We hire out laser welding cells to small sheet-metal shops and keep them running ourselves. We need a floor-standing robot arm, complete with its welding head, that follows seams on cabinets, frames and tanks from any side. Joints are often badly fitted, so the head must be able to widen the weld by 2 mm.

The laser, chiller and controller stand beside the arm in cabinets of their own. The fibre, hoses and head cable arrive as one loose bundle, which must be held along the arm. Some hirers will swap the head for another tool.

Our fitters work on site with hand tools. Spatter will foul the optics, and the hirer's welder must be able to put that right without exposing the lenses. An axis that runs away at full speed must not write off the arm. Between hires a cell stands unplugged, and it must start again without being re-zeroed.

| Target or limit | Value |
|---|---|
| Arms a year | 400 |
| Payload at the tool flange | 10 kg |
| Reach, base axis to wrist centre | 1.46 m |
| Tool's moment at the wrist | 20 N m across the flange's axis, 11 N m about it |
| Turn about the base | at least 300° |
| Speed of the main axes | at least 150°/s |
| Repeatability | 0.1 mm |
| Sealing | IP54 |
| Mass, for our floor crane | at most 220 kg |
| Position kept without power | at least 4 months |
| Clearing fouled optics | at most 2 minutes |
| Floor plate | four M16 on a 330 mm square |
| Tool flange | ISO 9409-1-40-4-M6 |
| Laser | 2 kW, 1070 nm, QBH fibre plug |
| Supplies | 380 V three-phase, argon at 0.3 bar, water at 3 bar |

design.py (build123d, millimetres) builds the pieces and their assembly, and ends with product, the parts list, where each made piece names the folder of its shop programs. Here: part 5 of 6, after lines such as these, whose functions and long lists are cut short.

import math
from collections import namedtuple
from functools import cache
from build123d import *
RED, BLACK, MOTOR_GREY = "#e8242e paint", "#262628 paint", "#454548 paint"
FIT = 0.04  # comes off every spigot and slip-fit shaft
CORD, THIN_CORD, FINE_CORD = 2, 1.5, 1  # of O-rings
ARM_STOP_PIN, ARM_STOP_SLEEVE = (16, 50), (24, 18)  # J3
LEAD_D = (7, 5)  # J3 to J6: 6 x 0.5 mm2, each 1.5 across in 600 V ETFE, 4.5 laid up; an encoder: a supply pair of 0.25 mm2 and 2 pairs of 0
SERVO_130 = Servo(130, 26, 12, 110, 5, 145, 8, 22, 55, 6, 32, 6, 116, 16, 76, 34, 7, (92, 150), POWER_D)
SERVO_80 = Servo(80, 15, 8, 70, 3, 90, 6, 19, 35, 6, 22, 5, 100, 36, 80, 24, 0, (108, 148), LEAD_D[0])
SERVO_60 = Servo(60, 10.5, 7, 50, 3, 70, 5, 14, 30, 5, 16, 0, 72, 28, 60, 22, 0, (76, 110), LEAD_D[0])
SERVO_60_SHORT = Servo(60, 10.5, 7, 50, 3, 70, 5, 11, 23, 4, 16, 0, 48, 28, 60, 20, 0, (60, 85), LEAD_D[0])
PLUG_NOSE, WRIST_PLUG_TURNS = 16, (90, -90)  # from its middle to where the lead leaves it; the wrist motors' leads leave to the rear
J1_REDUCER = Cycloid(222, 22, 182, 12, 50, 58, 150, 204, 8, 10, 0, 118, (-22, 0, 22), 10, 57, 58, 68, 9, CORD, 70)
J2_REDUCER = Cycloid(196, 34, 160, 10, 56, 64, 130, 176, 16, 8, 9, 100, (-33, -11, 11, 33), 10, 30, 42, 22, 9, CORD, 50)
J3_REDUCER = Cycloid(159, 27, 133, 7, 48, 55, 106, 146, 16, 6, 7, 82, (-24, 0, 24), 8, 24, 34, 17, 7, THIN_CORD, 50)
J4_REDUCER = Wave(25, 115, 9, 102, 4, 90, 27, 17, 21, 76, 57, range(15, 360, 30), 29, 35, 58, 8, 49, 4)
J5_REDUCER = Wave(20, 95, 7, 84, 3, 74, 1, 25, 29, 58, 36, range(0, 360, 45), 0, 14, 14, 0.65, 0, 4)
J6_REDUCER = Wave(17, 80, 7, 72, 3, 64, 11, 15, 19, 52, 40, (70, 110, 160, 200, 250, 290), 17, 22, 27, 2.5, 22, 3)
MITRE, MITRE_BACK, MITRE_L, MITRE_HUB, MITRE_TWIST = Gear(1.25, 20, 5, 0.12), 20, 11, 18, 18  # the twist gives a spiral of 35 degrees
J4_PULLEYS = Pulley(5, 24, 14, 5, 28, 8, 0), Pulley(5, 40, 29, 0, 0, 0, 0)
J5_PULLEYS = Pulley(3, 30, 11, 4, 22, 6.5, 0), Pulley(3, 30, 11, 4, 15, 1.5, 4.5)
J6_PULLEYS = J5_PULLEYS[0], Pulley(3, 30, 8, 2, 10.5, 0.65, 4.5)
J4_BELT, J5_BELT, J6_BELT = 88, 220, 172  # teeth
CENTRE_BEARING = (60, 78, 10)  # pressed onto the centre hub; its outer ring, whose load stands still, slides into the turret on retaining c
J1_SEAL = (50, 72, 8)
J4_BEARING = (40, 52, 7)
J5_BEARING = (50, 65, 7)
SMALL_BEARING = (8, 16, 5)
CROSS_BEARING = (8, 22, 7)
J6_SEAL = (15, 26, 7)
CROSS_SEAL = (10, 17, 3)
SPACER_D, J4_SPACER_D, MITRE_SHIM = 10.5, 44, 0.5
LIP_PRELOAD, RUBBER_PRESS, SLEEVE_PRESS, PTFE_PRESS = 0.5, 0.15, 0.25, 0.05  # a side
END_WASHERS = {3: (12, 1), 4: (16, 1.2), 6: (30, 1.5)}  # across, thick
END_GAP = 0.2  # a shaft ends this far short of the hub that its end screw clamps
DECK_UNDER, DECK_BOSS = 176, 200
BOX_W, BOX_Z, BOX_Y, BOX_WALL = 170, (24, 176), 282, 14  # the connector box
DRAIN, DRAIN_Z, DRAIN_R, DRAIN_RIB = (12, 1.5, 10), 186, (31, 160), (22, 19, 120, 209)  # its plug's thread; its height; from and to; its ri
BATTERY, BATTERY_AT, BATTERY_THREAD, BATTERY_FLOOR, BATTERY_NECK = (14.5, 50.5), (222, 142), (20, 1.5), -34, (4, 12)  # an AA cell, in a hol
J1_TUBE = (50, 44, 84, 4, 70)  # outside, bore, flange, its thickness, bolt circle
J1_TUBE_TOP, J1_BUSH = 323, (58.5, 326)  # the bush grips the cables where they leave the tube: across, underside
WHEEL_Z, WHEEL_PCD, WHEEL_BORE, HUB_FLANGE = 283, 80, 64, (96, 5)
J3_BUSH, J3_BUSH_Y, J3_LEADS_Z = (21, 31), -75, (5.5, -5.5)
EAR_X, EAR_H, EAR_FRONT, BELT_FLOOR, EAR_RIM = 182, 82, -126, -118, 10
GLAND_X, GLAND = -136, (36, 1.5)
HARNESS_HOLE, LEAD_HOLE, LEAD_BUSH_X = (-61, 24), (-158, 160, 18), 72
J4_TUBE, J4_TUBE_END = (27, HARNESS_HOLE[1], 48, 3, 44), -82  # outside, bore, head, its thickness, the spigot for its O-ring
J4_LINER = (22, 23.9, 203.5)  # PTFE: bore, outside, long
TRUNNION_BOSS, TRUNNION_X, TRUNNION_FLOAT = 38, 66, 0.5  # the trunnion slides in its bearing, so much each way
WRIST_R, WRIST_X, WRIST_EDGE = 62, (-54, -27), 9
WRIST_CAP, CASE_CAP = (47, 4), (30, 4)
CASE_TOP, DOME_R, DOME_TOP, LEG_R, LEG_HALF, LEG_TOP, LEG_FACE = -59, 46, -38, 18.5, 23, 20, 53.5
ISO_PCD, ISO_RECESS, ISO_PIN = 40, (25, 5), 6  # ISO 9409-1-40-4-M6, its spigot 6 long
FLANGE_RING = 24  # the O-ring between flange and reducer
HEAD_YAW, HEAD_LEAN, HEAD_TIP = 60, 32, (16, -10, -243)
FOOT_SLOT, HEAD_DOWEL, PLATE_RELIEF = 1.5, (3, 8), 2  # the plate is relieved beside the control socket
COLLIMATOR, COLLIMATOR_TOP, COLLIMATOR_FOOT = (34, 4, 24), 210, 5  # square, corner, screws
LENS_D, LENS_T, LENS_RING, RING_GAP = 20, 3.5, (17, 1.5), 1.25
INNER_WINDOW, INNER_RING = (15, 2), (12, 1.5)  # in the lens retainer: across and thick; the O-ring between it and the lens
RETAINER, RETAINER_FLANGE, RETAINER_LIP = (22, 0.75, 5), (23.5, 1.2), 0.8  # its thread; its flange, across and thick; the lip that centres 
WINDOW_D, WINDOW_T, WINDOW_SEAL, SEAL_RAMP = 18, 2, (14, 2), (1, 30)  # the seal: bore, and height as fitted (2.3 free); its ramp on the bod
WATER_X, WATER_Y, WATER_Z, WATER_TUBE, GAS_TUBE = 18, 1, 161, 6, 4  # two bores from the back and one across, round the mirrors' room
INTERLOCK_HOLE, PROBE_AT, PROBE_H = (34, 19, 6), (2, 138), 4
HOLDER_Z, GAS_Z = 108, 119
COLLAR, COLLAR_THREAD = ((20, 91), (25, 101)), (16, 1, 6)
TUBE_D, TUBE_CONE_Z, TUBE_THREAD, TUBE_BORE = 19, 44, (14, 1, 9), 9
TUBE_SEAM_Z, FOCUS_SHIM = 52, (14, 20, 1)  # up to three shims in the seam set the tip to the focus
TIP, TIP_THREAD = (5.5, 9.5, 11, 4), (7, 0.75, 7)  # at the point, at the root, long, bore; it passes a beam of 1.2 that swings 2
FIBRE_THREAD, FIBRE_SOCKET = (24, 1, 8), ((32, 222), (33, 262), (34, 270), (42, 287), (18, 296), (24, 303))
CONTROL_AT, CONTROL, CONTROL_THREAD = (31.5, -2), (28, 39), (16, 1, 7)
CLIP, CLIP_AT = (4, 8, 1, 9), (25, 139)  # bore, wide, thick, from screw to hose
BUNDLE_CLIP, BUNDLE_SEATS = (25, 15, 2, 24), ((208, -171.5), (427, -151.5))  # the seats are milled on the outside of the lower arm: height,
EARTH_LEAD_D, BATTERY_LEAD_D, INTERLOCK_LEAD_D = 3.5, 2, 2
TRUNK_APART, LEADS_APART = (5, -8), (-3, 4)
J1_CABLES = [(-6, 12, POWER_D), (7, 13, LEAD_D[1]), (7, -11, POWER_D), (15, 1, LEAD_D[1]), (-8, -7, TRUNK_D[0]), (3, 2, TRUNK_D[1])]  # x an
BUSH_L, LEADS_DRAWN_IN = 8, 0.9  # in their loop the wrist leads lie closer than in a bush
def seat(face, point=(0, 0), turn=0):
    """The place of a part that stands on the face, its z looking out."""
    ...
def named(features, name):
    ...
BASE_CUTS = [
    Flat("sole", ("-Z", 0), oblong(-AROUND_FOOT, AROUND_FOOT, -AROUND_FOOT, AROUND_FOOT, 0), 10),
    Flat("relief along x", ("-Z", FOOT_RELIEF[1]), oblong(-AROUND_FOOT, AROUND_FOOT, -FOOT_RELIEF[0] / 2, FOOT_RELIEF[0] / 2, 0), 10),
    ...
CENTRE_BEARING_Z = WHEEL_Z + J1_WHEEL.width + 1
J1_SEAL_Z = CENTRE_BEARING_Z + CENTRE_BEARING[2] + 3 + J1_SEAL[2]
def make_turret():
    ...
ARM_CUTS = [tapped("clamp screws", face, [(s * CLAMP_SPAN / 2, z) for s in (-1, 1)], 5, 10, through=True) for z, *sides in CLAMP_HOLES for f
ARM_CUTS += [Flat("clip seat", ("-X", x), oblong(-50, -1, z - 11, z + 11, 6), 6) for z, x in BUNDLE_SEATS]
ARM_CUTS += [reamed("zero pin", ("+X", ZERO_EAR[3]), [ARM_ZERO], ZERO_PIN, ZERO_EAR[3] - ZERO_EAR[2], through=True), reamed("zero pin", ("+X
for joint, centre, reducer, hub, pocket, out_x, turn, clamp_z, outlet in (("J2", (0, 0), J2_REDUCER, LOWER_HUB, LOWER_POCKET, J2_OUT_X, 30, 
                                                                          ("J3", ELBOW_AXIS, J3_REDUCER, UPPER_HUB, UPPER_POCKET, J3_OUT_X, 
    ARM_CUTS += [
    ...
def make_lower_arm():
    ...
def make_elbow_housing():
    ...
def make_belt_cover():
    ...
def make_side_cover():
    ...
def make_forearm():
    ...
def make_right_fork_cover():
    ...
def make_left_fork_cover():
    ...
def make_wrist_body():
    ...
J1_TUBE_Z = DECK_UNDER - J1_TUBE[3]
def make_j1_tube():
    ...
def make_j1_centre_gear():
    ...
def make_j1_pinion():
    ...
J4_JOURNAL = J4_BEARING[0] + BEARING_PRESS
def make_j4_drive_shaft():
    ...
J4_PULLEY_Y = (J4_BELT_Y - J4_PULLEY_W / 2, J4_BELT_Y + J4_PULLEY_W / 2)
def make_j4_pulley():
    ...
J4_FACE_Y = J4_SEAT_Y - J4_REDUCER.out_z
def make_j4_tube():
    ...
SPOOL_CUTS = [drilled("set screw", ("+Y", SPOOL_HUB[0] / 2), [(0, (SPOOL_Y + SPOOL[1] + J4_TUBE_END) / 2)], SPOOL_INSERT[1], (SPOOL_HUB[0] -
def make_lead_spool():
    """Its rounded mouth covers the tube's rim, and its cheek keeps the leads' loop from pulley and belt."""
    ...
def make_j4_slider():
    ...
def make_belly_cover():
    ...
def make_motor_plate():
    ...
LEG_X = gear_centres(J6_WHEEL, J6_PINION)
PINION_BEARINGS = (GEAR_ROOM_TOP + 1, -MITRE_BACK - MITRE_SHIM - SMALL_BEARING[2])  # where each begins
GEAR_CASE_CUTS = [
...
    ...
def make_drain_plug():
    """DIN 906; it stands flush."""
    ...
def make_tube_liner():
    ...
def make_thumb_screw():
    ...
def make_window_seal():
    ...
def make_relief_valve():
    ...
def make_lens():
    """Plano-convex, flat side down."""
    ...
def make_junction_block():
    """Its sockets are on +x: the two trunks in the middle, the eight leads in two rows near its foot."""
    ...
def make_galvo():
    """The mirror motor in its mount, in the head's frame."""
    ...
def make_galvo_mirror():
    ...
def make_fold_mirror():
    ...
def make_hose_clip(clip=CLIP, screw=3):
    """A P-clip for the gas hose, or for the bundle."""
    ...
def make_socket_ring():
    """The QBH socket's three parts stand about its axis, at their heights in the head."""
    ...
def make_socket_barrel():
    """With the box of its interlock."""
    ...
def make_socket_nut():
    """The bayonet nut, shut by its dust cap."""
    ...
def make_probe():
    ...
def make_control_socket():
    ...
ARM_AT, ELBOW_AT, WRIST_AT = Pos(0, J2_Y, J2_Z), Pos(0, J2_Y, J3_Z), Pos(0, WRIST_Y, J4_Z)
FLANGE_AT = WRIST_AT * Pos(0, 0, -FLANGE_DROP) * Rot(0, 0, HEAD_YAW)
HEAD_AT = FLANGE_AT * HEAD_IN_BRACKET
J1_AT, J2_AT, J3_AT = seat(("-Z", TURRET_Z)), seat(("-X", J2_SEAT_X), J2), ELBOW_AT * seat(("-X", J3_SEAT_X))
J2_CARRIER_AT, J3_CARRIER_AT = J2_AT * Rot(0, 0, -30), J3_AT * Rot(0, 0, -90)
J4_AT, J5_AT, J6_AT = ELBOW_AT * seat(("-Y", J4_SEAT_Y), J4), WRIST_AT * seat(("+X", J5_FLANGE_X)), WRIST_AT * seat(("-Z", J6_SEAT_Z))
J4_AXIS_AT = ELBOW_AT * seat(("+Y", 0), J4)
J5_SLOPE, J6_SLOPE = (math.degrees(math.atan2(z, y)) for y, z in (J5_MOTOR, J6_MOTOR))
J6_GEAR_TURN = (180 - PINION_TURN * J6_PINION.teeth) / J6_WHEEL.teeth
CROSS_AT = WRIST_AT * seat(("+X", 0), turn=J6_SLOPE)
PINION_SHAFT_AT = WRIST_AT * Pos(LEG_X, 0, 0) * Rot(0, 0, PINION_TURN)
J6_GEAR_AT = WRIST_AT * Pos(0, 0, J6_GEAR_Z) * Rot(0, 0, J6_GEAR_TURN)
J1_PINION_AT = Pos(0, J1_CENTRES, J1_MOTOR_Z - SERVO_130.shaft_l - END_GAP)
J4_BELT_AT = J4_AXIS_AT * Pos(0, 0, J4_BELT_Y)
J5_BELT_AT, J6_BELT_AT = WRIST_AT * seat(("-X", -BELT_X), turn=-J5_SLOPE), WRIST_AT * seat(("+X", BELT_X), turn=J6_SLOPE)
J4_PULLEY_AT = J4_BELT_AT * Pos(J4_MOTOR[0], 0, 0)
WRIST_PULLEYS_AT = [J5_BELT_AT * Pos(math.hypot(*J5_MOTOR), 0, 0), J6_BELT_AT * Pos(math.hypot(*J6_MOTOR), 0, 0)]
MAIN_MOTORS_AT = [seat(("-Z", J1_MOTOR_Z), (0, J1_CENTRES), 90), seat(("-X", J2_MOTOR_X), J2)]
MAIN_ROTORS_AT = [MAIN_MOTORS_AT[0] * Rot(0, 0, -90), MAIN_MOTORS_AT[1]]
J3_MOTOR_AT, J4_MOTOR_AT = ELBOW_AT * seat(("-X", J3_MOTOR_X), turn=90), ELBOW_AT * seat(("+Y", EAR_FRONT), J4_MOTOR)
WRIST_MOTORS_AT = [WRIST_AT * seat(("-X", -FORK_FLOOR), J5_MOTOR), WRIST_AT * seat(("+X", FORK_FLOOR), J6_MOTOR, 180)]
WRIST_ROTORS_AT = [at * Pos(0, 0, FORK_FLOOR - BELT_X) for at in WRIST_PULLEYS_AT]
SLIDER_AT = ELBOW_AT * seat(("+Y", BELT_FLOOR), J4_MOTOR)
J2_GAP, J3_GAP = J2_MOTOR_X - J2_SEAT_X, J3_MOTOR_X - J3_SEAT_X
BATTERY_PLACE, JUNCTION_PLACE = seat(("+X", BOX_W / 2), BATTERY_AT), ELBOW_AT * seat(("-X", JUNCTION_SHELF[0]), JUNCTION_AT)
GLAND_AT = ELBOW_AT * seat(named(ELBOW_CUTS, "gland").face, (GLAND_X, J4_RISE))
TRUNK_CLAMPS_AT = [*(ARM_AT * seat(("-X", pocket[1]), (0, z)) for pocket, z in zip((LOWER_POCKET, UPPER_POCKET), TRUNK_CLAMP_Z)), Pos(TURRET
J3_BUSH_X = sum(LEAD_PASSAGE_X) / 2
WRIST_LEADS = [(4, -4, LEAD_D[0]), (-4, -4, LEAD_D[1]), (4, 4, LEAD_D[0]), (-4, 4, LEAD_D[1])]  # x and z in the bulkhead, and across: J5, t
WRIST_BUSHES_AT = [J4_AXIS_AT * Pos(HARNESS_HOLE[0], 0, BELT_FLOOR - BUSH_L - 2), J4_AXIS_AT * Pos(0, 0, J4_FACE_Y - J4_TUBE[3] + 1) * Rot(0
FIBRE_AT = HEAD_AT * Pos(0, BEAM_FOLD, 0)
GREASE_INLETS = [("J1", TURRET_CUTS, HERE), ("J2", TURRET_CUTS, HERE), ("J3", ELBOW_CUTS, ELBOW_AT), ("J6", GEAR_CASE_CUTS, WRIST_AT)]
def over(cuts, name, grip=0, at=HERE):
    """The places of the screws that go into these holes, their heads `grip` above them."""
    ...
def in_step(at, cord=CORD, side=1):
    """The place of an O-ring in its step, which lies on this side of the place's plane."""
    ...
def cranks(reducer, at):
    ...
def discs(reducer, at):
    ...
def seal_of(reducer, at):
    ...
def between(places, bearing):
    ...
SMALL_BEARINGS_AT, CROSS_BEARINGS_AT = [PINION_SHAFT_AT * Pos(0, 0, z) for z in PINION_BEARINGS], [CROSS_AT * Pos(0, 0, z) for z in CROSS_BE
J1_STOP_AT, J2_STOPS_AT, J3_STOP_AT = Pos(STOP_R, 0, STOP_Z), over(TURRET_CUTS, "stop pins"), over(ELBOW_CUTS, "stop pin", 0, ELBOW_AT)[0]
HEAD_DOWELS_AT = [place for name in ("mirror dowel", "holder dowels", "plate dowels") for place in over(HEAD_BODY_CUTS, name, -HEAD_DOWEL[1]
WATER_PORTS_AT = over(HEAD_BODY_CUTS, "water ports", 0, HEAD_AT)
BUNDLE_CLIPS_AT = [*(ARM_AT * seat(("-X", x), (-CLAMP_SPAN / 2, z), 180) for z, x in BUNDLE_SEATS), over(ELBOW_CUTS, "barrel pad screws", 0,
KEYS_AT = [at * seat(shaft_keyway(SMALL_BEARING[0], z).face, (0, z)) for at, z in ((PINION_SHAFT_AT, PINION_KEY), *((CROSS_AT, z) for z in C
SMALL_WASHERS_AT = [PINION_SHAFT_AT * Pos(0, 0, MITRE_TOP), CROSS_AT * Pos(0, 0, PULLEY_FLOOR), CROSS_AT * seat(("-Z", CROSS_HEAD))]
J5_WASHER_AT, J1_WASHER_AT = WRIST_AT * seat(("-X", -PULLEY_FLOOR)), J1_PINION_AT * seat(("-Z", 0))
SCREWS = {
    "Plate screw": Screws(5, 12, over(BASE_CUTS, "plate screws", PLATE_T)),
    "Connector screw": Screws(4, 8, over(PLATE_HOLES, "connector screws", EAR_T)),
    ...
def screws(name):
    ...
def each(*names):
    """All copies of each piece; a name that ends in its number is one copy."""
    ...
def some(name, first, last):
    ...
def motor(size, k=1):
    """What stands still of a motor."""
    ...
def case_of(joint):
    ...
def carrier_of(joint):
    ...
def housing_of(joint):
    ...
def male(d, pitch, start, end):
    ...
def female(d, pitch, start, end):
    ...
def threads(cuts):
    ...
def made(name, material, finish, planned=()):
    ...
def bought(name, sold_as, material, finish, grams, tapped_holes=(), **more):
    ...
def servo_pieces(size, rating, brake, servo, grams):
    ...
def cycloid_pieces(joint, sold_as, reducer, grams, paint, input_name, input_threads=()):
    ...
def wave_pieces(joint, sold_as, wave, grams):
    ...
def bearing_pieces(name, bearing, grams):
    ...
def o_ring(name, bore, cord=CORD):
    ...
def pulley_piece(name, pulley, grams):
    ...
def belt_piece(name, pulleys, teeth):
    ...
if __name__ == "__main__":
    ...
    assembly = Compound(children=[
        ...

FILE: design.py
        J3_STOP_AT * make_sleeve(ARM_STOP_PIN, ARM_STOP_SLEEVE),  # Arm stop sleeve-1
        over(BASE_CUTS, "drain", -2)[0] * make_drain_plug(),  # Drain plug-1
        Pos(0, 0, J1_TUBE_Z) * make_tube_liner(),  # J1 tube liner-1
        make_j1_tube(),  # J1 tube-1
        J1_AT * make_cycloid_case(J1_REDUCER, 22.5),  # J1 reducer case-1
        *[J1_AT * place * make_main_bearing(J1_REDUCER) for place in main_bearing_places(J1_REDUCER)],  # J1 main bearing
        seal_of(J1_REDUCER, J1_AT) * make_output_seal(J1_REDUCER),  # J1 output seal-1
        J1_AT * make_carrier(J1_REDUCER),  # J1 carrier-1
        *[place * make_cycloid_disc(J1_REDUCER) for place in discs(J1_REDUCER, J1_AT)],  # J1 cycloid disc
        *[place * make_crankshaft(J1_REDUCER) for place in cranks(J1_REDUCER, J1_AT)],  # J1 crankshaft
        J2_AT * make_cycloid_case(J2_REDUCER),  # J2 reducer case-1
        *[J2_AT * place * make_main_bearing(J2_REDUCER) for place in main_bearing_places(J2_REDUCER)],  # J2 main bearing
        seal_of(J2_REDUCER, J2_AT) * make_output_seal(J2_REDUCER),  # J2 output seal-1
        J2_CARRIER_AT * make_carrier(J2_REDUCER),  # J2 carrier-1
        *[place * make_cycloid_disc(J2_REDUCER) for place in discs(J2_REDUCER, J2_CARRIER_AT)],  # J2 cycloid disc
        *[place * make_crankshaft(J2_REDUCER) for place in cranks(J2_REDUCER, J2_CARRIER_AT)],  # J2 crankshaft
        J3_AT * make_cycloid_case(J3_REDUCER),  # J3 reducer case-1
        *[J3_AT * place * make_main_bearing(J3_REDUCER) for place in main_bearing_places(J3_REDUCER)],  # J3 main bearing
        seal_of(J3_REDUCER, J3_AT) * make_output_seal(J3_REDUCER),  # J3 output seal-1
        J3_CARRIER_AT * make_carrier(J3_REDUCER),  # J3 carrier-1
        *[place * make_cycloid_disc(J3_REDUCER) for place in discs(J3_REDUCER, J3_CARRIER_AT)],  # J3 cycloid disc
        *[place * make_crankshaft(J3_REDUCER) for place in cranks(J3_REDUCER, J3_CARRIER_AT)],  # J3 crankshaft
        make_centre_hub(),  # J1 centre hub-1
        MAIN_ROTORS_AT[1] * make_input_gear(J2_REDUCER, SERVO_130, J2_GAP),  # J2 input gear-1
        J3_MOTOR_AT * make_input_gear(J3_REDUCER, SERVO_80, J3_GAP),  # J3 input gear-1
        Pos(0, 0, WHEEL_Z) * make_j1_centre_gear(),  # J1 centre gear-1
        J1_PINION_AT * make_j1_pinion(),  # J1 pinion-1
        J1_WASHER_AT * make_ring(6.4, *END_WASHERS[6]),  # J1 pinion washer-1
        Pos(0, 0, CENTRE_BEARING_Z) * make_outer_ring(CENTRE_BEARING),  # Centre bearing outer ring-1
        Pos(0, 0, CENTRE_BEARING_Z) * make_inner_ring(CENTRE_BEARING),  # Centre bearing inner ring-1
        seat(("-Z", J1_SEAL_Z)) * make_lip_seal(J1_SEAL[0] - FIT, *J1_SEAL[1:]),  # J1 tube seal-1
        Pos(0, 0, J1_BUSH[1]) * make_bush(J1_BUSH[0], *J1_CABLES),  # J1 cable bush-1
        make_turret(),  # Turret-1
        ARM_AT * make_lower_arm(),  # Lower arm-1
        *[at * make_trunk_clamp() for at in TRUNK_CLAMPS_AT],  # Trunk clamp
        ELBOW_AT * make_elbow_housing(),  # Elbow housing-1
        ELBOW_AT * make_belt_cover(),  # Belt cover-1
        ELBOW_AT * make_side_cover(),  # Side cover-1
        JUNCTION_PLACE * make_junction_block(),  # Junction block-1
        GLAND_AT * make_gland(),  # Harness gland-1
        ELBOW_AT * seat(("+Y", J3_BUSH_Y), (J3_BUSH_X, 0)) * make_j3_bush(),  # J3 lead bush-1
        ELBOW_AT * seat(("+X", LEAD_BUSH_X), LEAD_HOLE[:2]) * make_bush(LEAD_HOLE[2] + 1, *((apart, 0, d) for apart, d in zip(LEADS_APART, LEAD_D))),  # J4 lead bush-1
        *[at * make_bush(HARNESS_HOLE[1] + 1, *WRIST_LEADS) for at in WRIST_BUSHES_AT],  # Wrist lead bush
        *[over(cuts, joint + " grease inlet", 0, at)[0] * make_grease_nipple() for joint, cuts, at in GREASE_INLETS],  # Grease nipple
        *[place * make_screw_plug() for place in over(ARM_CUTS, "grease outlet", 0, ARM_AT)],  # Grease plug
        *[at * make_stator(SERVO_130) for at in MAIN_MOTORS_AT],  # Main motor stator
        *[at * make_rotor(SERVO_130) for at in MAIN_ROTORS_AT],  # Main motor rotor
        *[at * make_brake(SERVO_130) for at in MAIN_MOTORS_AT],  # Main motor brake
        *[at * make_encoder(SERVO_130) for at in MAIN_MOTORS_AT],  # Main motor encoder
        *[at * place * make_motor_plug(SERVO_130) for at in MAIN_MOTORS_AT for place in plug_places(SERVO_130)],  # Main motor plug
        J3_MOTOR_AT * make_stator(SERVO_80),  # J3 motor stator-1
        J3_MOTOR_AT * make_rotor(SERVO_80),  # J3 motor rotor-1
        J3_MOTOR_AT * make_brake(SERVO_80),  # J3 motor brake-1
        J3_MOTOR_AT * make_encoder(SERVO_80),  # J3 motor encoder-1
        *[J3_MOTOR_AT * place * make_motor_plug(SERVO_80) for place in plug_places(SERVO_80)],  # J3 motor plug
        J4_MOTOR_AT * make_stator(SERVO_60),  # J4 motor stator-1
        J4_MOTOR_AT * make_rotor(SERVO_60),  # J4 motor rotor-1
        J4_MOTOR_AT * make_brake(SERVO_60),  # J4 motor brake-1
        J4_MOTOR_AT * make_encoder(SERVO_60),  # J4 motor encoder-1
        *[J4_MOTOR_AT * place * make_motor_plug(SERVO_60) for place in plug_places(SERVO_60)],  # J4 motor plug
        *[at * make_stator(SERVO_60_SHORT) for at in WRIST_MOTORS_AT],  # Wrist motor stator
        *[at * make_rotor(SERVO_60_SHORT) for at in WRIST_ROTORS_AT],  # Wrist motor rotor
        *[at * make_brake(SERVO_60_SHORT) for at in WRIST_MOTORS_AT],  # Wrist motor brake
        *[at * make_encoder(SERVO_60_SHORT) for at in WRIST_MOTORS_AT],  # Wrist motor encoder
        *[at * place * make_motor_plug(SERVO_60_SHORT) for at, turn in zip(WRIST_MOTORS_AT, WRIST_PLUG_TURNS) for place in plug_places(SERVO_60_SHORT, turn)],  # Wrist motor plug
        *[in_step(at) * make_o_ring(SERVO_130.pilot, CORD) for at in MAIN_MOTORS_AT],  # Main motor O-ring
        in_step(J3_MOTOR_AT) * make_o_ring(SERVO_80.pilot, CORD),  # J3 motor O-ring-1
        in_step(J1_AT, J1_REDUCER.cord, -1) * make_o_ring(J1_REDUCER.body, J1_REDUCER.cord),  # J1 case O-ring-1
        in_step(J2_AT, J2_REDUCER.cord, -1) * make_o_ring(J2_REDUCER.body, J2_REDUCER.cord),  # J2 case O-ring-1
        in_step(J3_AT, J3_REDUCER.cord, -1) * make_o_ring(J3_REDUCER.body, J3_REDUCER.cord),  # J3 case O-ring-1
        in_step(J1_AT * Pos(0, 0, J1_REDUCER.out_z)) * make_o_ring(J1_REDUCER.face_ring, CORD),  # J1 carrier O-ring-1
        *[in_step(at * Pos(0, 0, reducer.out_z)) * make_o_ring(reducer.face_ring, CORD) for at, reducer in ((J2_AT, J2_REDUCER), (J3_AT, J3_REDUCER))],  # Arm O-ring
        in_step(Pos(0, 0, DECK_UNDER)) * make_o_ring(J1_TUBE[0], CORD),  # J1 tube O-ring-1
        in_step(J4_AXIS_AT * Pos(0, 0, J4_FACE_Y), THIN_CORD, -1) * make_o_ring(J4_TUBE[4], THIN_CORD),  # J4 tube O-ring-1
        in_step(J6_AT, FINE_CORD, -1) * make_o_ring(J6_REDUCER.body, FINE_CORD),  # J6 case O-ring-1
        in_step(FLANGE_AT * Pos(0, 0, FLANGE_SEAT), THIN_CORD, -1) * make_o_ring(FLANGE_RING, THIN_CORD),  # Flange O-ring-1
        J4_AT * make_wave_housing(J4_REDUCER),  # J4 circular spline-1
        J4_AT * make_crossed_roller(J4_REDUCER),  # J4 crossed roller bearing-1
        seal_of(J4_REDUCER, J4_AT) * make_wave_seal(J4_REDUCER),  # J4 output seal-1
        J4_AT * make_flexspline(J4_REDUCER),  # J4 flexspline-1
        J4_AT * make_wave_generator(J4_REDUCER),  # J4 wave generator-1
        J5_AT * make_wave_housing(J5_REDUCER),  # J5 circular spline-1
        J5_AT * make_crossed_roller(J5_REDUCER),  # J5 crossed roller bearing-1
        seal_of(J5_REDUCER, J5_AT) * make_wave_seal(J5_REDUCER),  # J5 output seal-1
        J5_AT * make_flexspline(J5_REDUCER),  # J5 flexspline-1
        J5_AT * Rot(0, 0, J5_SLOPE) * make_wave_generator(J5_REDUCER),  # J5 wave generator-1
        J6_AT * make_wave_housing(J6_REDUCER, 15),  # J6 circular spline-1
        J6_AT * make_crossed_roller(J6_REDUCER),  # J6 crossed roller bearing-1
        seal_of(J6_REDUCER, J6_AT) * make_wave_seal(J6_REDUCER),  # J6 output seal-1
        J6_AT * Rot(0, 0, -HEAD_YAW) * make_flexspline(J6_REDUCER),  # J6 flexspline-1
        J6_AT * Rot(0, 0, -J6_GEAR_TURN) * make_wave_generator(J6_REDUCER),  # J6 wave generator-1
        J4_AXIS_AT * make_j4_drive_shaft(),  # J4 drive shaft-1
        J4_AXIS_AT * make_j4_pulley(),  # J4 pulley-1
        J4_AXIS_AT * make_j4_tube(),  # J4 tube-1
        J4_AXIS_AT * Pos(0, 0, J4_TUBE_END - J4_LINER[2]) * make_ring(*J4_LINER),  # J4 tube liner-1
        J4_AXIS_AT * make_lead_spool(),  # Lead spool-1
        over(SPOOL_CUTS, "set screw", -END_GAP, J4_AXIS_AT)[0] * make_spool_insert(),  # Spool insert-1
        J4_AXIS_AT * Pos(0, 0, BELT_FLOOR - J4_BEARING[2]) * make_outer_ring(J4_BEARING),  # J4 bearing outer ring-1
        J4_AXIS_AT * Pos(0, 0, BELT_FLOOR - J4_BEARING[2]) * make_inner_ring(J4_BEARING),  # J4 bearing inner ring-1
        J4_AXIS_AT * Pos(0, 0, BELT_FLOOR) * make_ring(J4_JOURNAL + FIT, J4_SPACER_D, J4_PULLEY_Y[0] - BELT_FLOOR),  # J4 spacer-1
        SLIDER_AT * make_j4_slider(),  # J4 slider-1
        J4_PULLEY_AT * make_pulley(J4_PULLEYS[0]),  # J4 motor pulley-1
        J4_BELT_AT * make_belt(J4_PULLEYS, J4_BELT),  # J4 belt-1
        WRIST_AT * make_forearm(),  # Forearm-1
        WRIST_AT * make_left_fork_cover(),  # Left fork cover-1
        WRIST_AT * make_right_fork_cover(),  # Right fork cover-1
        WRIST_AT * make_belly_cover(),  # Belly cover-1
        *[at * make_motor_plate() for at in WRIST_MOTORS_AT],  # Motor plate
        WRIST_PULLEYS_AT[0] * make_pulley(J5_PULLEYS[0]),  # J5 motor pulley-1
        J5_BELT_AT * make_pulley(J5_PULLEYS[1]),  # J5 pulley-1
        J5_BELT_AT * make_belt(J5_PULLEYS, J5_BELT),  # J5 belt-1
        WRIST_PULLEYS_AT[1] * make_pulley(J6_PULLEYS[0]),  # J6 motor pulley-1
        J6_BELT_AT * make_pulley(J6_PULLEYS[1]),  # J6 pulley-1
        J6_BELT_AT * make_belt(J6_PULLEYS, J6_BELT),  # J6 belt-1
        J5_WASHER_AT * make_ring(4.3, *END_WASHERS[4]),  # J5 pulley washer-1
        CROSS_AT * Pos(0, 0, TRUNNION_X - J5_BEARING[2]) * make_outer_ring(J5_BEARING),  # Wrist bearing outer ring-1
        CROSS_AT * Pos(0, 0, TRUNNION_X - J5_BEARING[2]) * make_inner_ring(J5_BEARING),  # Wrist bearing inner ring-1
        CROSS_AT * Pos(0, 0, CIRCLIP_X) * make_circlip(),  # Circlip-1
        WRIST_AT * make_wrist_body(),  # Wrist body-1
        WRIST_AT * seat(("+X", WRIST_X[1] + 1 - WRIST_CAP[1])) * make_end_cap(*WRIST_CAP),  # Wrist cap-1
        WRIST_AT * make_gear_case(),  # Gear case-1
        WRIST_AT * Pos(LEG_X, 0, LEG_TOP - CASE_CAP[1]) * make_end_cap(*CASE_CAP),  # Gear case cap-1
        *[place * make_ring(0, 4, 16, 0.4) for place in over(GEAR_CASE_CUTS, "dowels", -6, WRIST_AT)],  # Gear case dowel
        WRIST_AT * seat(("+X", 0)) * make_trunnion(),  # Trunnion-1
        CROSS_AT * make_cross_shaft(),  # Cross shaft-1
        PINION_SHAFT_AT * make_pinion_shaft(),  # Pinion shaft-1
        PINION_SHAFT_AT * Pos(0, 0, -MITRE_BACK) * make_mitre_gear(1),  # Mitre gear-1

        CROSS_AT * seat(("-Z", LEG_X + MITRE_BACK)) * make_mitre_gear(-1),  # Cross mitre gear-1
        *[place * make_outer_ring(CROSS_BEARING) for place in CROSS_BEARINGS_AT],  # Cross bearing outer ring
        *[place * make_inner_ring(CROSS_BEARING) for place in CROSS_BEARINGS_AT],  # Cross bearing inner ring
        *[place * make_outer_ring(SMALL_BEARING) for place in SMALL_BEARINGS_AT],  # Small bearing outer ring
        *[place * make_inner_ring(SMALL_BEARING) for place in SMALL_BEARINGS_AT],  # Small bearing inner ring
        *[place * make_spacer(MITRE_SHIM) for place in (SMALL_BEARINGS_AT[1] * Pos(0, 0, SMALL_BEARING[2]), CROSS_BEARINGS_AT[0] * Pos(0, 0, -MITRE_SHIM))],  # Mitre shim
        SMALL_BEARINGS_AT[0] * Pos(0, 0, SMALL_BEARING[2]) * make_spacer(between(PINION_BEARINGS, SMALL_BEARING)),  # Pinion shaft spacer-1
        CROSS_AT * seat(("-Z", (sum(CROSS_COLLAR) + CROSS_SEAL[2]) / 2)) * make_lip_seal(CROSS_SEAL[0] - FIT, *CROSS_SEAL[1:], LIP_PRELOAD / 2),  # Cross shaft seal-1
        over(GEAR_CASE_CUTS, "grease outlet", 0, WRIST_AT)[0] * make_relief_valve(),  # Relief valve-1
        *[place * make_small_key() for place in KEYS_AT],  # Key
        *[place * make_ring(3.2, *END_WASHERS[3]) for place in SMALL_WASHERS_AT],  # Shaft end washer
        J6_GEAR_AT * make_j6_gear(),  # J6 gear-1
        WRIST_AT * seat(("-Z", DOME_TOP - 0.5)) * make_lip_seal(J6_SEAL[0] - FIT, *J6_SEAL[1:]),  # J6 tube seal-1
        FLANGE_AT * make_tool_flange(),  # Tool flange-1
        FLANGE_AT * make_j6_tube(),  # J6 tube-1
        FLANGE_AT * make_head_adapter(),  # Head adapter-1
        FLANGE_AT * Pos(ISO_PCD / 2, 0, -8) * make_ring(0, ISO_PIN, 14, 0.6),  # Flange pin-1
        FLANGE_AT * make_head_bracket(),  # Head bracket-1
        HEAD_AT * make_head_plate(),  # Head plate-1
        HEAD_AT * make_head_body(),  # Head body-1
        HEAD_AT * make_collimator_block(),  # Collimator block-1
        HEAD_AT * make_lens_holder(),  # Lens holder-1
        HEAD_AT * make_collar(),  # Collar-1
        HEAD_AT * make_nozzle_tube(),  # Nozzle tube-1
        HEAD_AT * Pos(0, 0, TUBE_SEAM_Z) * make_ring(*FOCUS_SHIM),  # Focus shim-1
        HEAD_AT * make_nozzle_cone(),  # Nozzle cone-1
        HEAD_AT * make_nozzle_tip(),  # Nozzle tip-1
        HEAD_AT * make_galvo(),  # Galvo-1
        HEAD_AT * make_galvo_mirror(),  # Galvo mirror-1
        HEAD_AT * make_fold_mirror(),  # Fold mirror-1
        HEAD_AT * seat(MIRROR_FACE, CLIP_AT) * make_hose_clip(),  # Hose clip-1
        *[at * make_hose_clip(BUNDLE_CLIP, 5) for at in BUNDLE_CLIPS_AT],  # Bundle clip
        FIBRE_AT * make_socket_ring(),  # Socket ring-1
        FIBRE_AT * make_socket_barrel(),  # Socket barrel-1
        FIBRE_AT * make_socket_nut(),  # Socket nut-1
        HEAD_AT * seat(BODY_TOP, CONTROL_AT) * make_control_socket(),  # Control socket-1
        over(HOLDER_CUTS, "gas", 0, HEAD_AT)[0] * make_fitting(GAS_TUBE),  # Gas fitting-1
        *[place * make_fitting(WATER_TUBE) for place in WATER_PORTS_AT],  # Water fitting
        over(HEAD_BODY_CUTS, "interlock lead", -BUSH_L, HEAD_AT)[0] * make_bush(INTERLOCK_HOLE[2] + 0.5, (0, 0, INTERLOCK_LEAD_D)),  # Interlock bush-1
        over(HEAD_BODY_CUTS, "probe", 0, HEAD_AT)[0] * make_probe(),  # Temperature probe-1
        *[place * make_ring(0, *HEAD_DOWEL, 0.3) for place in HEAD_DOWELS_AT],  # Head dowel
        FIBRE_AT * seat(("-Z", BODY_TOP[1] + RING_GAP + LENS_T)) * make_lens(),  # Collimating lens-1
        HEAD_AT * Pos(0, 0, RETAINER_TOP + RING_GAP) * make_lens(),  # Focus lens-1
        *[place * make_o_ring(*LENS_RING) for place in (FIBRE_AT * Pos(0, 0, BODY_TOP[1] + RING_GAP / 2), HEAD_AT * Pos(0, 0, RETAINER_TOP + RING_GAP / 2))],  # Lens O-ring
        HEAD_AT * make_lens_retainer(),  # Lens retainer-1
        HEAD_AT * Pos(0, 0, RETAINER_TOP - INNER_WINDOW[1]) * make_ring(0, INNER_WINDOW[0] - 2 * FIT, INNER_WINDOW[1]),  # Inner window-1
        HEAD_AT * Pos(0, 0, RETAINER_TOP + RING_GAP / 2) * make_o_ring(*INNER_RING),  # Inner O-ring-1
        HEAD_AT * make_window_drawer(),  # Window drawer-1
        HEAD_AT * Pos(0, 0, WINDOW_Z) * make_ring(0, WINDOW_D - 2 * FIT, WINDOW_T),  # Window-1
        HEAD_AT * Pos(0, 0, WINDOW_Z + WINDOW_T) * make_window_seal(),  # Window seal-1
        *[place * make_thumb_screw() for place in over(DRAWER_CUTS, "screws", 0, HEAD_AT)],  # Drawer screw
        *[place * screw for place, screw in screws("Plate screw")],  # Plate screw
        *[place * screw for place, screw in screws("Connector screw")],  # Connector screw
        *[place * screw for place, screw in screws("Board screw")],  # Board screw
        *[place * screw for place, screw in screws("Earth screw")],  # Earth screw
        *[place * screw for place, screw in screws("Base cover screw")],  # Base cover screw
        *[place * screw for place, screw in screws("Holding hole plug")],  # Holding hole plug
        *[place * screw for place, screw in screws("J1 tube screw")],  # J1 tube screw
        *[place * screw for place, screw in screws("J1 carrier screw")],  # J1 carrier screw
        *[place * screw for place, screw in screws("J1 case screw")],  # J1 case screw
        *[place * screw for place, screw in screws("Centre gear screw")],  # Centre gear screw
        *[place * screw for place, screw in screws("J1 pinion screw")],  # J1 pinion screw
        *[place * screw for place, screw in screws("J1 motor screw")],  # J1 motor screw
        *[place * screw for place, screw in screws("J2 motor screw")],  # J2 motor screw
        *[place * screw for place, screw in screws("J2 case screw")],  # J2 case screw
        *[place * screw for place, screw in screws("J2 gear screw")],  # J2 gear screw
        *[place * screw for place, screw in screws("J2 carrier screw")],  # J2 carrier screw
        *[place * screw for place, screw in screws("Trunk clamp screw")],  # Trunk clamp screw
        *[place * screw for place, screw in screws("J3 carrier screw")],  # J3 carrier screw
        *[place * screw for place, screw in screws("J3 case screw")],  # J3 case screw
        *[place * screw for place, screw in screws("J3 motor screw")],  # J3 motor screw
        *[place * screw for place, screw in screws("J3 gear screw")],  # J3 gear screw
        *[place * screw for place, screw in screws("J4 case screw")],  # J4 case screw
        *[place * screw for place, screw in screws("J4 shaft screw")],  # J4 shaft screw
        *[place * screw for place, screw in screws("J4 pulley screw")],  # J4 pulley screw
        *[place * screw for place, screw in screws("J4 motor screw")],  # J4 motor screw
        *[place * screw for place, screw in screws("J4 set screw")],  # J4 set screw
        *[place * screw for place, screw in screws("Tension screw")],  # Tension screw
        *[place * screw for place, screw in screws("Belt cover screw")],  # Belt cover screw
        *[place * screw for place, screw in screws("Side cover screw")],  # Side cover screw
        *[place * screw for place, screw in screws("Junction screw")],  # Junction screw
        *[place * screw for place, screw in screws("J4 output screw")],  # J4 output screw
        *[place * screw for place, screw in screws("Belly screw")],  # Belly screw
        *[place * screw for place, screw in screws("J5 case screw")],  # J5 case screw
        *[place * screw for place, screw in screws("J5 output screw")],  # J5 output screw
        *[place * screw for place, screw in screws("J5 pulley screw")],  # J5 pulley screw
        *[place * screw for place, screw in screws("Wrist motor screw")],  # Wrist motor screw
        *[place * screw for place, screw in screws("Wrist set screw")],  # Wrist set screw
        *[place * screw for place, screw in screws("Motor plate screw")],  # Motor plate screw
        *[place * screw for place, screw in screws("Fork cover screw")],  # Fork cover screw
        *[place * screw for place, screw in screws("Shaft end screw")],  # Shaft end screw
        *[place * screw for place, screw in screws("Gear case screw")],  # Gear case screw
        *[place * screw for place, screw in screws("Trunnion screw")],  # Trunnion screw
        *[place * screw for place, screw in screws("J6 case screw")],  # J6 case screw
        *[place * screw for place, screw in screws("J6 gear screw")],  # J6 gear screw
        *[place * screw for place, screw in screws("Flange screw")],  # Flange screw
        *[place * screw for place, screw in screws("Adapter screw")],  # Adapter screw
        *[place * screw for place, screw in screws("Bracket screw")],  # Bracket screw
        *[place * screw for place, screw in screws("Foot screw")],  # Foot screw
        *[place * screw for place, screw in screws("Head plate screw")],  # Head plate screw
        *[place * screw for place, screw in screws("Collimator screw")],  # Collimator screw
        *[place * screw for place, screw in screws("Holder screw")],  # Holder screw
        *[place * screw for place, screw in screws("Water plug")],  # Water plug
        *[place * screw for place, screw in screws("Stop set screw")],  # Stop set screw
        *[place * screw for place, screw in screws("Spool set screw")],  # Spool set screw
        *[place * screw for place, screw in screws("Galvo screw")],  # Galvo screw
        *[place * screw for place, screw in screws("Mirror screw")],  # Mirror screw
        *[place * screw for place, screw in screws("Clip screw")],  # Clip screw
        *[place * screw for place, screw in screws("Bundle clip screw")],  # Bundle clip screw
    ])

    X, Y, Z = Vector(1, 0, 0), Vector(0, 1, 0), Vector(0, 0, 1)
    BEAM = HEAD_AT.z_axis.direction
    OUT, ACROSS = HEAD_AT.x_axis.direction, HEAD_AT.y_axis.direction
    QBH, SCANNER = "QBH fibre socket with interlock and dust cap, 2 kW", "galvo scanner with mirror, 15 V 10 W"
    CELL_HOLDER, COATED = "panel battery holder for one AA cell, M20 x 1.5, with gasket, fuse, lead and keyed plug, IP67", "fused silica, coated against reflection at 1070 nm"
    SPIRAL = "spiral mitre bevel gear, module 1.25, 20 teeth, {} hand, bore 8 with keyway, hardened and ground"
    product = {
        "name": "Six-axis laser welding arm, 10 kg, 1.46 m",
        "yearly": 400,
        "pieces": {
            **made("Base", "cast iron", BLACK), **made("Base cover", "aluminium 5052-H32", BLACK), **made("Connector plate", "mild steel S235", BLACK), **made("Battery board", "FR4", "green"),
            **made("J1 tube", "steel C45", "bright steel"), **made("J1 centre gear", "case-hardening steel 16MnCr5", "ground steel"), **made("J1 pinion", "case-hardening steel 16MnCr5", "ground steel"),
            **made("Stop pin", "structural steel S355", "blackened steel"), **made("J2 stop pin", "structural steel S355", RED), **made("Lead spool", "PA12", "grey plastic"),
            **made("Lens retainer", "stainless steel 303", "stainless steel", [male(*RETAINER[:2], RETAINER_FACE[1], RETAINER_TOP)]),
            # Elbow housing, forearm and wrist body are A356-T6, of 190 MPa yield and 75 HB at least, heat-treated before the first cut
            **made("Turret", "ductile iron", RED), **made("Lower arm", "ductile iron", RED), **made("Elbow housing", "aluminium A356", RED),
            **made("Belt cover", "aluminium A356", BLACK), **made("Side cover", "aluminium A356", RED), **made("J4 slider", "mild steel S235", "zinc steel"),
            **made("J4 drive shaft", "steel C45", "bright steel"), **made("J4 pulley", "aluminium 7075-T6", "aluminium"), **made("J4 tube", "aluminium 6061-T6", RED),
            **made("Forearm", "aluminium A356", RED), **made("Left fork cover", "aluminium A356", RED), **made("Right fork cover", "aluminium A356", RED),
            **made("Belly cover", "aluminium 5052-H32", BLACK), **made("Motor plate", "mild steel S235", "zinc steel"),
            **made("Wrist body", "aluminium A356", BLACK), **made("Gear case", "aluminium 6061-T6", BLACK), **made("Trunnion", "steel C45", "blackened steel"),
            **made("Cross shaft", "alloy steel 42CrMo4", "bright steel"), **made("Pinion shaft", "alloy steel 42CrMo4", "bright steel"), **made("J6 gear", "alloy steel 42CrMo4", "bright steel"),
            **made("Tool flange", "steel C45", "blackened steel"), **made("J6 tube", "steel C45", "bright steel"),
            **made("Head adapter", "aluminium 6061-T6", "aluminium"), **made("Head bracket", "aluminium 6061-T6", "aluminium"), **made("Head plate", "aluminium 6061-T6", "aluminium"),
            **made("Head body", "aluminium 6061-T6", "aluminium", threads([named(HEAD_BODY_CUTS, "lens retainer")])), **made("Collimator block", "aluminium 6061-T6", "aluminium"),
            **made("Lens holder", "aluminium 6061-T6", "aluminium", threads([named(HOLDER_CUTS, "collar")])),
            **made("Collar", "stainless steel 303", "stainless steel", [male(*COLLAR_THREAD[:2], HOLDER_Z, HOLDER_Z + COLLAR_THREAD[2]), female(*TUBE_THREAD[:2], COLLAR_Z, COLLAR_Z + TUBE_THREAD[2] + 1.5)]),
            **made("Window drawer", "aluminium 6061-T6", "black anodised aluminium"),
            **made("Nozzle tube", "stainless steel 303", "stainless steel", [male(*TUBE_THREAD[:2], COLLAR_Z, COLLAR_Z + TUBE_THREAD[2]), female(*TUBE_THREAD[:2], TUBE_Z, TUBE_Z + TUBE_THREAD[2] + 1.5)]),
            **made("Nozzle cone", "stainless steel 303", "stainless steel", [male(*TUBE_THREAD[:2], TUBE_SEAM_Z, TUBE_SEAM_Z + TUBE_THREAD[2]), female(*TIP_THREAD[:2], TIP[2], TIP[2] + TIP_THREAD[2] + 1)]),
            **made("Nozzle tip", "copper", "copper", [male(*TIP_THREAD[:2], TIP[2], TIP[2] + TIP_THREAD[2])]),

            **servo_pieces("Main", "2 kW, 7.7 N m (23 peak), to 3000 rpm", 16, SERVO_130, 10000), **servo_pieces("J3", "1 kW, 3.2 N m (9.6 peak), to 4500 rpm", 4, SERVO_80, 3500),
            **servo_pieces("J4", "400 W, 1.27 N m (3.8 peak), to 6000 rpm", 1.3, SERVO_60, 1700), **servo_pieces("Wrist", "200 W, 0.64 N m (1.9 peak), to 6000 rpm", 1.3, SERVO_60_SHORT, 1300),
            **cycloid_pieces("J1", "cycloidal reducer, hollow, size 50C, 32.54 to 1, 490 N m, with centre hub", J1_REDUCER, 14600, "black steel", "J1 centre hub", threads(CENTRE_HUB_CUTS)),
            **cycloid_pieces("J2", "cycloidal reducer, size 80N, 101 to 1, 784 N m, with input gear", J2_REDUCER, 9300, RED, "J2 input gear"),
            **cycloid_pieces("J3", "cycloidal reducer, size 42N, 105 to 1, 412 N m, with input gear", J3_REDUCER, 6300, RED, "J3 input gear"),
            **wave_pieces("J4", "strain wave reducer, hollow and sealed, size 25, 50 to 1, 39 N m", J4_REDUCER, 1900),
            **wave_pieces("J5", "strain wave reducer, flat and sealed, size 20, 80 to 1, 24 N m, with input shaft", J5_REDUCER, 1000),
            **wave_pieces("J6", "strain wave reducer, flat, hollow and sealed, size 17, 50 to 1, 11 N m", J6_REDUCER, 700),
            **bearing_pieces("Centre bearing", CENTRE_BEARING, 105), **bearing_pieces("J4 bearing", J4_BEARING, 32), **bearing_pieces("Wrist bearing", J5_BEARING, 52),
            **bought("Small bearing outer ring", "deep groove ball bearing 8 x 16 x 5, sealed", "bearing steel", "ground steel", 2.5), **bought("Small bearing inner ring", "deep groove ball bearing 8 x 16 x 5, sealed", "bearing steel", "ground steel", 1.5),
            **bought("Cross bearing outer ring", "deep groove ball bearing 8 x 22 x 7, sealed", "bearing steel", "ground steel", 8), **bought("Cross bearing inner ring", "deep groove ball bearing 8 x 22 x 7, sealed", "bearing steel", "ground steel", 4),
            **pulley_piece("J4 motor pulley", J4_PULLEYS[0], 39), **pulley_piece("J5 motor pulley", J5_PULLEYS[0], 24), **pulley_piece("J5 pulley", J5_PULLEYS[1], 17),
            **pulley_piece("J6 motor pulley", J6_PULLEYS[0], 24), **pulley_piece("J6 pulley", J6_PULLEYS[1], 18),
            **belt_piece("J4 belt", J4_PULLEYS, J4_BELT), **belt_piece("J5 belt", J5_PULLEYS, J5_BELT), **belt_piece("J6 belt", J6_PULLEYS, J6_BELT),
            **bought("Mitre gear", SPIRAL.format("right"), "alloy steel", "black steel", 22), **bought("Cross mitre gear", SPIRAL.format("left"), "alloy steel", "black steel", 22),
            **bought("J1 tube seal", "rotary shaft seal 50 x 72 x 8, type A, nbr", "rubber", "black rubber", 32), **bought("J6 tube seal", "rotary shaft seal 15 x 26 x 7, type A, nbr", "rubber", "black rubber", 7),
            **bought("Cross shaft seal", "rotary shaft seal 10 x 17 x 3, single lip for grease, nbr", "rubber", "black rubber", 0.9),
            **bought("Relief valve", "grease relief fitting, M6 x 1, opens at 0.3 bar", "steel", "black steel", 2.5, [male(6, 1, -5.5, 0)]),
            **bought("Window seal", "spring-energised face seal 14 x 18, 2.3 free, 2 fitted, for an 18 mm protective window", "PTFE", "white plastic", 0.3),
            **bought("J4 tube liner", "PTFE tube 24 x 1, cut to length", "PTFE", "white plastic", 30),
            **bought("Wrist cap", "end cover seal 47 x 4", "rubber NBR", BLACK, 12), **bought("Gear case cap", "end cover seal 30 x 4", "rubber NBR", BLACK, 5),
            **o_ring("Main motor O-ring", SERVO_130.pilot), **o_ring("J3 motor O-ring", SERVO_80.pilot), **o_ring("Lens O-ring", *LENS_RING),
            **o_ring("J6 case O-ring", J6_REDUCER.body, FINE_CORD), **o_ring("Flange O-ring", FLANGE_RING, THIN_CORD),
            **o_ring("J1 case O-ring", J1_REDUCER.body), **o_ring("J2 case O-ring", J2_REDUCER.body), **o_ring("J3 case O-ring", J3_REDUCER.body, J3_REDUCER.cord),
            **o_ring("J1 carrier O-ring", J1_REDUCER.face_ring), **o_ring("Arm O-ring", J2_REDUCER.face_ring), **o_ring("J1 tube O-ring", J1_TUBE[0]), **o_ring("J4 tube O-ring", J4_TUBE[4], THIN_CORD),
            "Standoff": {"bought": "STANDOFF M3x10"}, "Spool insert": {"bought": "INSERT M3x5"}, "Gear case dowel": {"bought": "ISO2338 4x16"}, "Flange pin": {"bought": "ISO2338 6x14"}, "Head dowel": {"bought": "ISO2338 3x8"},
            **bought("Key", "parallel key DIN 6885 A 2 x 2 x 6", "steel C45", "bright steel", 0.2),
            **bought("Mitre shim", "shim ring 8 x 10.5 x 0.5", "steel", "bright steel", 0.1),
            **bought("Pinion shaft spacer", "bearing spacer 8 x 10.5 x 26.5", "steel", "bright steel", 7.5),
            **bought("J4 spacer", "bearing spacer 40 x 44 x 9", "steel", "bright steel", 18), **bought("Circlip", "external circlip for a 50 mm shaft, 2 thick", "spring steel", "black steel", 8, flexible=True),
            **bought("J1 cable bush", "split rubber cable bush for a 56 mm hole, six cables, 8 long", "rubber", "black rubber", 24),
            **bought("J3 lead bush", "split rubber cable bush for an opening of 19 x 29, cables of 7 and 5 mm, 8 long", "rubber", "black rubber", 6),
            **bought("J4 lead bush", "split rubber cable bush for an 18 mm hole, cables of 7 and 5 mm, 8 long", "rubber", "black rubber", 2),
            **bought("Wrist lead bush", "split rubber cable bush for a 24 mm hole, two cables of 7 and two of 5 mm, 8 long", "rubber", "black rubber", 4),
            **bought("Trunk clamp", "twin cable clamp for 14 and 8 mm, in two halves", "PA6", "black plastic", 11),
            **bought("Earth washer", "serrated lock washer M4, 8 x 0.5", "spring steel", "zinc steel", 0.2), **bought("Earth lug", "bare crimp lug with a 4.3 mm eye, for a 2.5 mm2 earth lead", "copper", "tin", 1),
            **bought("J1 pinion washer", "penny washer M6, 30 x 1.5", "steel", "zinc steel", 8), **bought("J5 pulley washer", "penny washer M4, 16 x 1.2", "steel", "zinc steel", 1.8),
            **bought("Shaft end washer", "penny washer M3, 12 x 1", "steel", "zinc steel", 0.8),
            **bought("Grease nipple", "cone-head grease fitting, M6 x 1", "steel", "black steel", 3, [male(6, 1, -5.5, 0)]),
            **bought("Grease plug", "screw plug DIN908 M8x1, steel, hexagon socket 4", "steel", "black steel", 5, [male(8, 1, -8, 0)]),
            **bought("Drain plug", "screw plug DIN906 M12x1.5, steel, hexagon socket 6", "steel", "black steel", 7, [male(*DRAIN[:2], -DRAIN[2], 0)]),
            **bought("J1 tube liner", "push-in cable bushing for a 44 mm hole, bore 40", "PA6", "black plastic", 7), **bought("Interlock bush", "split rubber cable bush for a 6 mm hole, one 2 mm cable, 8 long", "rubber", "black rubber", 0.3),
            **bought("Arm stop pin", "dowel pin 16 m6 x 50, hardened and ground", "alloy steel", "black steel", 79),
            **bought("Stop sleeve", "polyurethane buffer sleeve 22 x 34 x 50, 90 Shore A", "TPU", "black rubber", 32), **bought("J2 stop sleeve", "polyurethane buffer sleeve 22 x 28 x 35, 90 Shore A", "TPU", "#e8242e plastic", 10),
            **bought("Arm stop sleeve", "polyurethane buffer sleeve 16 x 24 x 18, 90 Shore A", "TPU", "#e8242e plastic", 6),
            **bought("Harness gland", "cable gland M36 x 1.5 with two-hole insert, nylon, IP68", "PA6", "black plastic", 35, [male(*GLAND, -9, 0)]),
            **bought("Power connector", "heavy-duty bulkhead connector 10 B, modular, 20 contacts 16 A 500 V, 12 contacts 10 A and earth, keyed, with cable tie frame", "aluminium", "grey paint", 210),
            **bought("Signal connector", "heavy-duty bulkhead connector 10 B, 42 contacts 10 A, keyed, with cable tie frame", "aluminium", "grey paint", 200),
            **bought("Battery", "lithium thionyl chloride cell ER14505, AA, 3.6 V 2.4 Ah, not rechargeable", "steel", "grey plastic", 18),
            **bought("Battery holder", CELL_HOLDER, "PA6", "black plastic", 12, [male(*BATTERY_THREAD, -BOX_WALL, 0), male(*BATTERY_THREAD, *BATTERY_NECK)]),
            **bought("Battery cap", "screw cap M20 x 1.5 with seal and contact, for the panel holder", "PA6", "black plastic", 5, [female(*BATTERY_THREAD, BATTERY_NECK[0], BATTERY_NECK[1] + 2)]),
            **bought("Junction block", "plug-in junction block, 48 ways 10 A 500 V, keyed sockets", "PA6", "grey plastic", 110),
            **bought("Galvo", SCANNER, "aluminium", "aluminium", 110), **bought("Galvo mirror", SCANNER, "steel and fused silica", "chrome", 5),
            **bought("Fold mirror", "mounted 45 degree mirror, 16 mm, coated for 1070 nm", "aluminium and fused silica", "aluminium", 14),
            **bought("Hose clip", "P-clip for a 4 mm hose, 8 wide", "stainless steel", "stainless steel", 2),
            **bought("Bundle clip", "rubber-lined P-clip for a 25 mm bundle, 15 wide, for an M5 screw", "steel", "zinc steel", 20),
            **bought("Socket ring", QBH, "stainless steel", "stainless steel", 70, [male(*FIBRE_THREAD[:2], COLLIMATOR_TOP - FIBRE_THREAD[2], COLLIMATOR_TOP)]),
            **bought("Socket barrel", QBH, "aluminium", "#20242e paint", 110), **bought("Socket nut", QBH, "aluminium", "aluminium", 80),
            **bought("Control socket", "circular push-pull socket, 10 pins, M16 x 1, with dust cap", "brass", "nickel", 60, [male(*CONTROL_THREAD[:2], -CONTROL_THREAD[2], 0)]),
            **bought("Gas fitting", "push-in pneumatic fitting M5, 4 mm tube, straight, 10 bar", "brass", "nickel", 7, [male(5, 0.8, -4, 0)]),
            **bought("Water fitting", "push-in water fitting M5, 6 mm tube, straight, 10 bar", "stainless steel", "stainless steel", 9, [male(5, 0.8, -4, 0)]),
            **bought("Temperature probe", "screw-in NTC thermistor probe, 10 kilohm, M3, with two-core lead", "brass", "nickel", 1.1, [male(3, 0.5, -5, 0)]),
            **bought("Drawer screw", "knurled thumb screw M3 x 8", "stainless steel", "black steel", 1.6, [male(3, 0.5, -8, 0)]), **bought("Focus shim", "shim ring 14 x 20 x 1", "stainless steel", "stainless steel", 1.3),
            **bought("Collimating lens", "singlet lens 20 mm, plano-convex, f 60 mm, " + COATED, "glass", "clear", 2.5), **bought("Focus lens", "singlet lens 20 mm, plano-convex, f 140 mm, " + COATED, "glass", "clear", 2.5),
            **bought("Window", "protective window 18 x 2, " + COATED, "glass", "clear", 1.1),
            **bought("Inner window", "protective window 15 x 2, " + COATED, "glass", "clear", 0.8), **o_ring("Inner O-ring", *INNER_RING),
            **{name: {"bought": f"{entry.standard} M{entry.d}x{entry.length}", "finish": entry.finish} for name, entry in SCREWS.items()},
        },
        "bodies": {
            "base": each("Base"),
            "turret": each("Turret", *case_of("J1"), "J1 case screw", "J1 case O-ring", "Holding hole plug", "Centre bearing outer ring", "J1 tube seal", "J1 cable bush",
                           *motor("Main", 1), *motor("Main", 2), "Main motor O-ring", "J1 motor screw", "J2 motor screw",
                           *case_of("J2"), "J2 case screw", "J2 case O-ring", *some("Grease nipple", 1, 2), "J2 stop pin", "J2 stop sleeve", "Trunk clamp-3", *some("Trunk clamp screw", 5, 6)),
            "J1 centre": each("J1 centre hub", "J1 centre gear", "Centre gear screw", "Centre bearing inner ring"),
            "J1 rotor": each("Main motor rotor-1", "J1 pinion", "J1 pinion washer", "J1 pinion screw"),
            "J2 rotor": each("Main motor rotor-2", "J2 input gear", "J2 gear screw"),
            "lower arm": each("Lower arm", *carrier_of("J2"), "J2 carrier screw", *carrier_of("J3"), "J3 carrier screw", "Arm O-ring", *some("Trunk clamp", 1, 2), *some("Trunk clamp screw", 1, 4), "Grease plug", *some("Bundle clip", 1, 2), *some("Bundle clip screw", 1, 2)),
            "elbow": each("Elbow housing", *case_of("J3"), "J3 case screw", "J3 case O-ring", *motor("J3"), "J3 motor O-ring", "J3 motor screw", "Grease nipple-3", *housing_of("J4"), "J4 case screw", "J4 bearing outer ring",
                          *motor("J4"), "J4 motor screw", "J4 slider", "Tension screw", "J4 belt", "Belt cover", "Belt cover screw", "Side cover", "Side cover screw", "Junction block", "Junction screw", "Harness gland",
                          "J3 lead bush", "J4 lead bush", "Wrist lead bush-1", "Arm stop pin", "Arm stop sleeve", "Bundle clip-3", "Bundle clip screw-3"),
            "J3 rotor": each("J3 motor rotor", "J3 input gear", "J3 gear screw"),
            "J4 input": each("J4 wave generator", "J4 drive shaft", "J4 shaft screw", "J4 bearing inner ring", "J4 spacer", "J4 pulley", "J4 pulley screw"),
            "J4 rotor": each("J4 motor rotor", "J4 motor pulley", "J4 set screw"),
            "forearm": each("Forearm", "J4 flexspline", "J4 output screw", "J4 tube", "J4 tube O-ring", "J4 tube liner", "Lead spool", "Spool insert", "Spool set screw", "Wrist lead bush-2", *housing_of("J5"), "J5 case screw", "Wrist bearing outer ring", *motor("Wrist", 1), *motor("Wrist", 2), "Wrist motor screw",
                            "Motor plate", "Motor plate screw", "J5 belt", "J6 belt", "Left fork cover", "Right fork cover", "Fork cover screw", "Belly cover", "Belly screw", "Bundle clip-4", "Bundle clip screw-4"),
            "J5 input": each("J5 wave generator", "J5 pulley", "J5 pulley washer", "J5 pulley screw"),
            "J5 rotor": each("Wrist motor rotor-1", "J5 motor pulley", "Wrist set screw-1"),
            "J6 rotor": each("Wrist motor rotor-2", "J6 motor pulley", "Wrist set screw-2"),
            "wrist": each("Wrist body", "J5 flexspline", "J5 output screw", "Wrist cap", "Gear case", "Gear case cap", "Gear case dowel", "Gear case screw", "Trunnion", "Trunnion screw", "Wrist bearing inner ring", "Circlip",
                          "Small bearing outer ring", "Cross bearing outer ring", *housing_of("J6"), "J6 case screw", "J6 case O-ring", "J6 tube seal", "Cross shaft seal", "Grease nipple-4", "Relief valve"),
            "J6 cross": each("Cross shaft", "Cross mitre gear-1", "Mitre shim-2", "Cross bearing inner ring", *some("Key", 2, 3), "J6 pulley", *some("Shaft end washer", 2, 3), *some("Shaft end screw", 2, 3)),
            "J6 pinion": each("Pinion shaft", "Mitre gear-1", "Mitre shim-1", "Pinion shaft spacer", "Small bearing inner ring", "Key-1", "Shaft end washer-1", "Shaft end screw-1"),
            "J6 input": each("J6 wave generator", "J6 gear", "J6 gear screw"),
            "flange": each("Tool flange", "J6 flexspline", "J6 tube", "Flange screw", "Flange pin", "Head adapter", "Adapter screw", "Head bracket", "Bracket screw", "Head plate", "Foot screw", "Head body", "Head plate screw",
                           "Collimator block", "Collimator screw", "Lens holder", "Holder screw", "Collar", "Nozzle tube", "Nozzle tip", "Galvo", "Galvo mirror", "Galvo screw", "Fold mirror", "Mirror screw", "Hose clip", "Clip screw",
                           "Socket ring", "Socket barrel", "Socket nut", "Control socket", "Gas fitting", "Collimating lens", "Focus lens", "Window", "Lens O-ring", "Lens retainer", "Window drawer", "Window seal", "Drawer screw",
                           "Flange O-ring", "Inner window", "Inner O-ring", "Nozzle cone", "Focus shim", "Water fitting", "Water plug", "Interlock bush", "Temperature probe", "Head dowel"),
        },
        # The J4 and J6 tubes are set in retaining compound, so that their seals and leads cannot turn them; so is the centre bearing's outer ring, in a grade that can be drawn apart.
        # Screws are class 12.9 (A2-70 on the head) and set with threadlocker, and plugs with thread sealant;
        # covers, connector plate, motor plates, gear case and trunnion are bedded in liquid gasket
        "joins": [[copy, held_in, "press"] for copies, held_in in (
            (each("Standoff"), "Connector plate-1"), (each("Spool insert"), "Lead spool-1"), (each("J1 tube seal", "J1 cable bush"), "Turret-1"), (each("Centre bearing inner ring"), "J1 centre hub-1"),
            (each("J4 bearing outer ring", "J3 lead bush", "J4 lead bush", "Wrist lead bush-1"), "Elbow housing-1"), (each("Wrist lead bush-2"), "J4 tube-1"), (each("J4 bearing inner ring"), "J4 drive shaft-1"), (each("Wrist bearing outer ring"), "Forearm-1"),
            (each("Cross bearing outer ring", "Cross shaft seal"), "Trunnion-1"), (each("Window seal"), "Window drawer-1"), (each("Wrist cap"), "Wrist body-1"), (each("Head dowel"), "Head body-1"), (each("Interlock bush"), "Head body-1"), (each("J1 tube liner"), "J1 tube-1"),
            (each("J2 stop pin"), "Turret-1"), (each("Arm stop pin"), "Elbow housing-1"),
            *(([sleeve], pin) for sleeve, pin in zip(each("Stop sleeve", "J2 stop sleeve", "Arm stop sleeve"), each("Stop pin", "J2 stop pin", "Arm stop pin"))),
            (each("Gear case cap", "Gear case dowel", "J6 tube seal", "Small bearing outer ring"), "Gear case-1"), (each("Flange pin"), "Head adapter-1")) for copy in copies]
        + [["Circlip-1", "Trunnion-1", "snap"], ["J4 tube-1", "Forearm-1", "glue"], ["J6 tube-1", "Tool flange-1", "glue"], ["Centre bearing outer ring-1", "Turret-1", "glue"]],
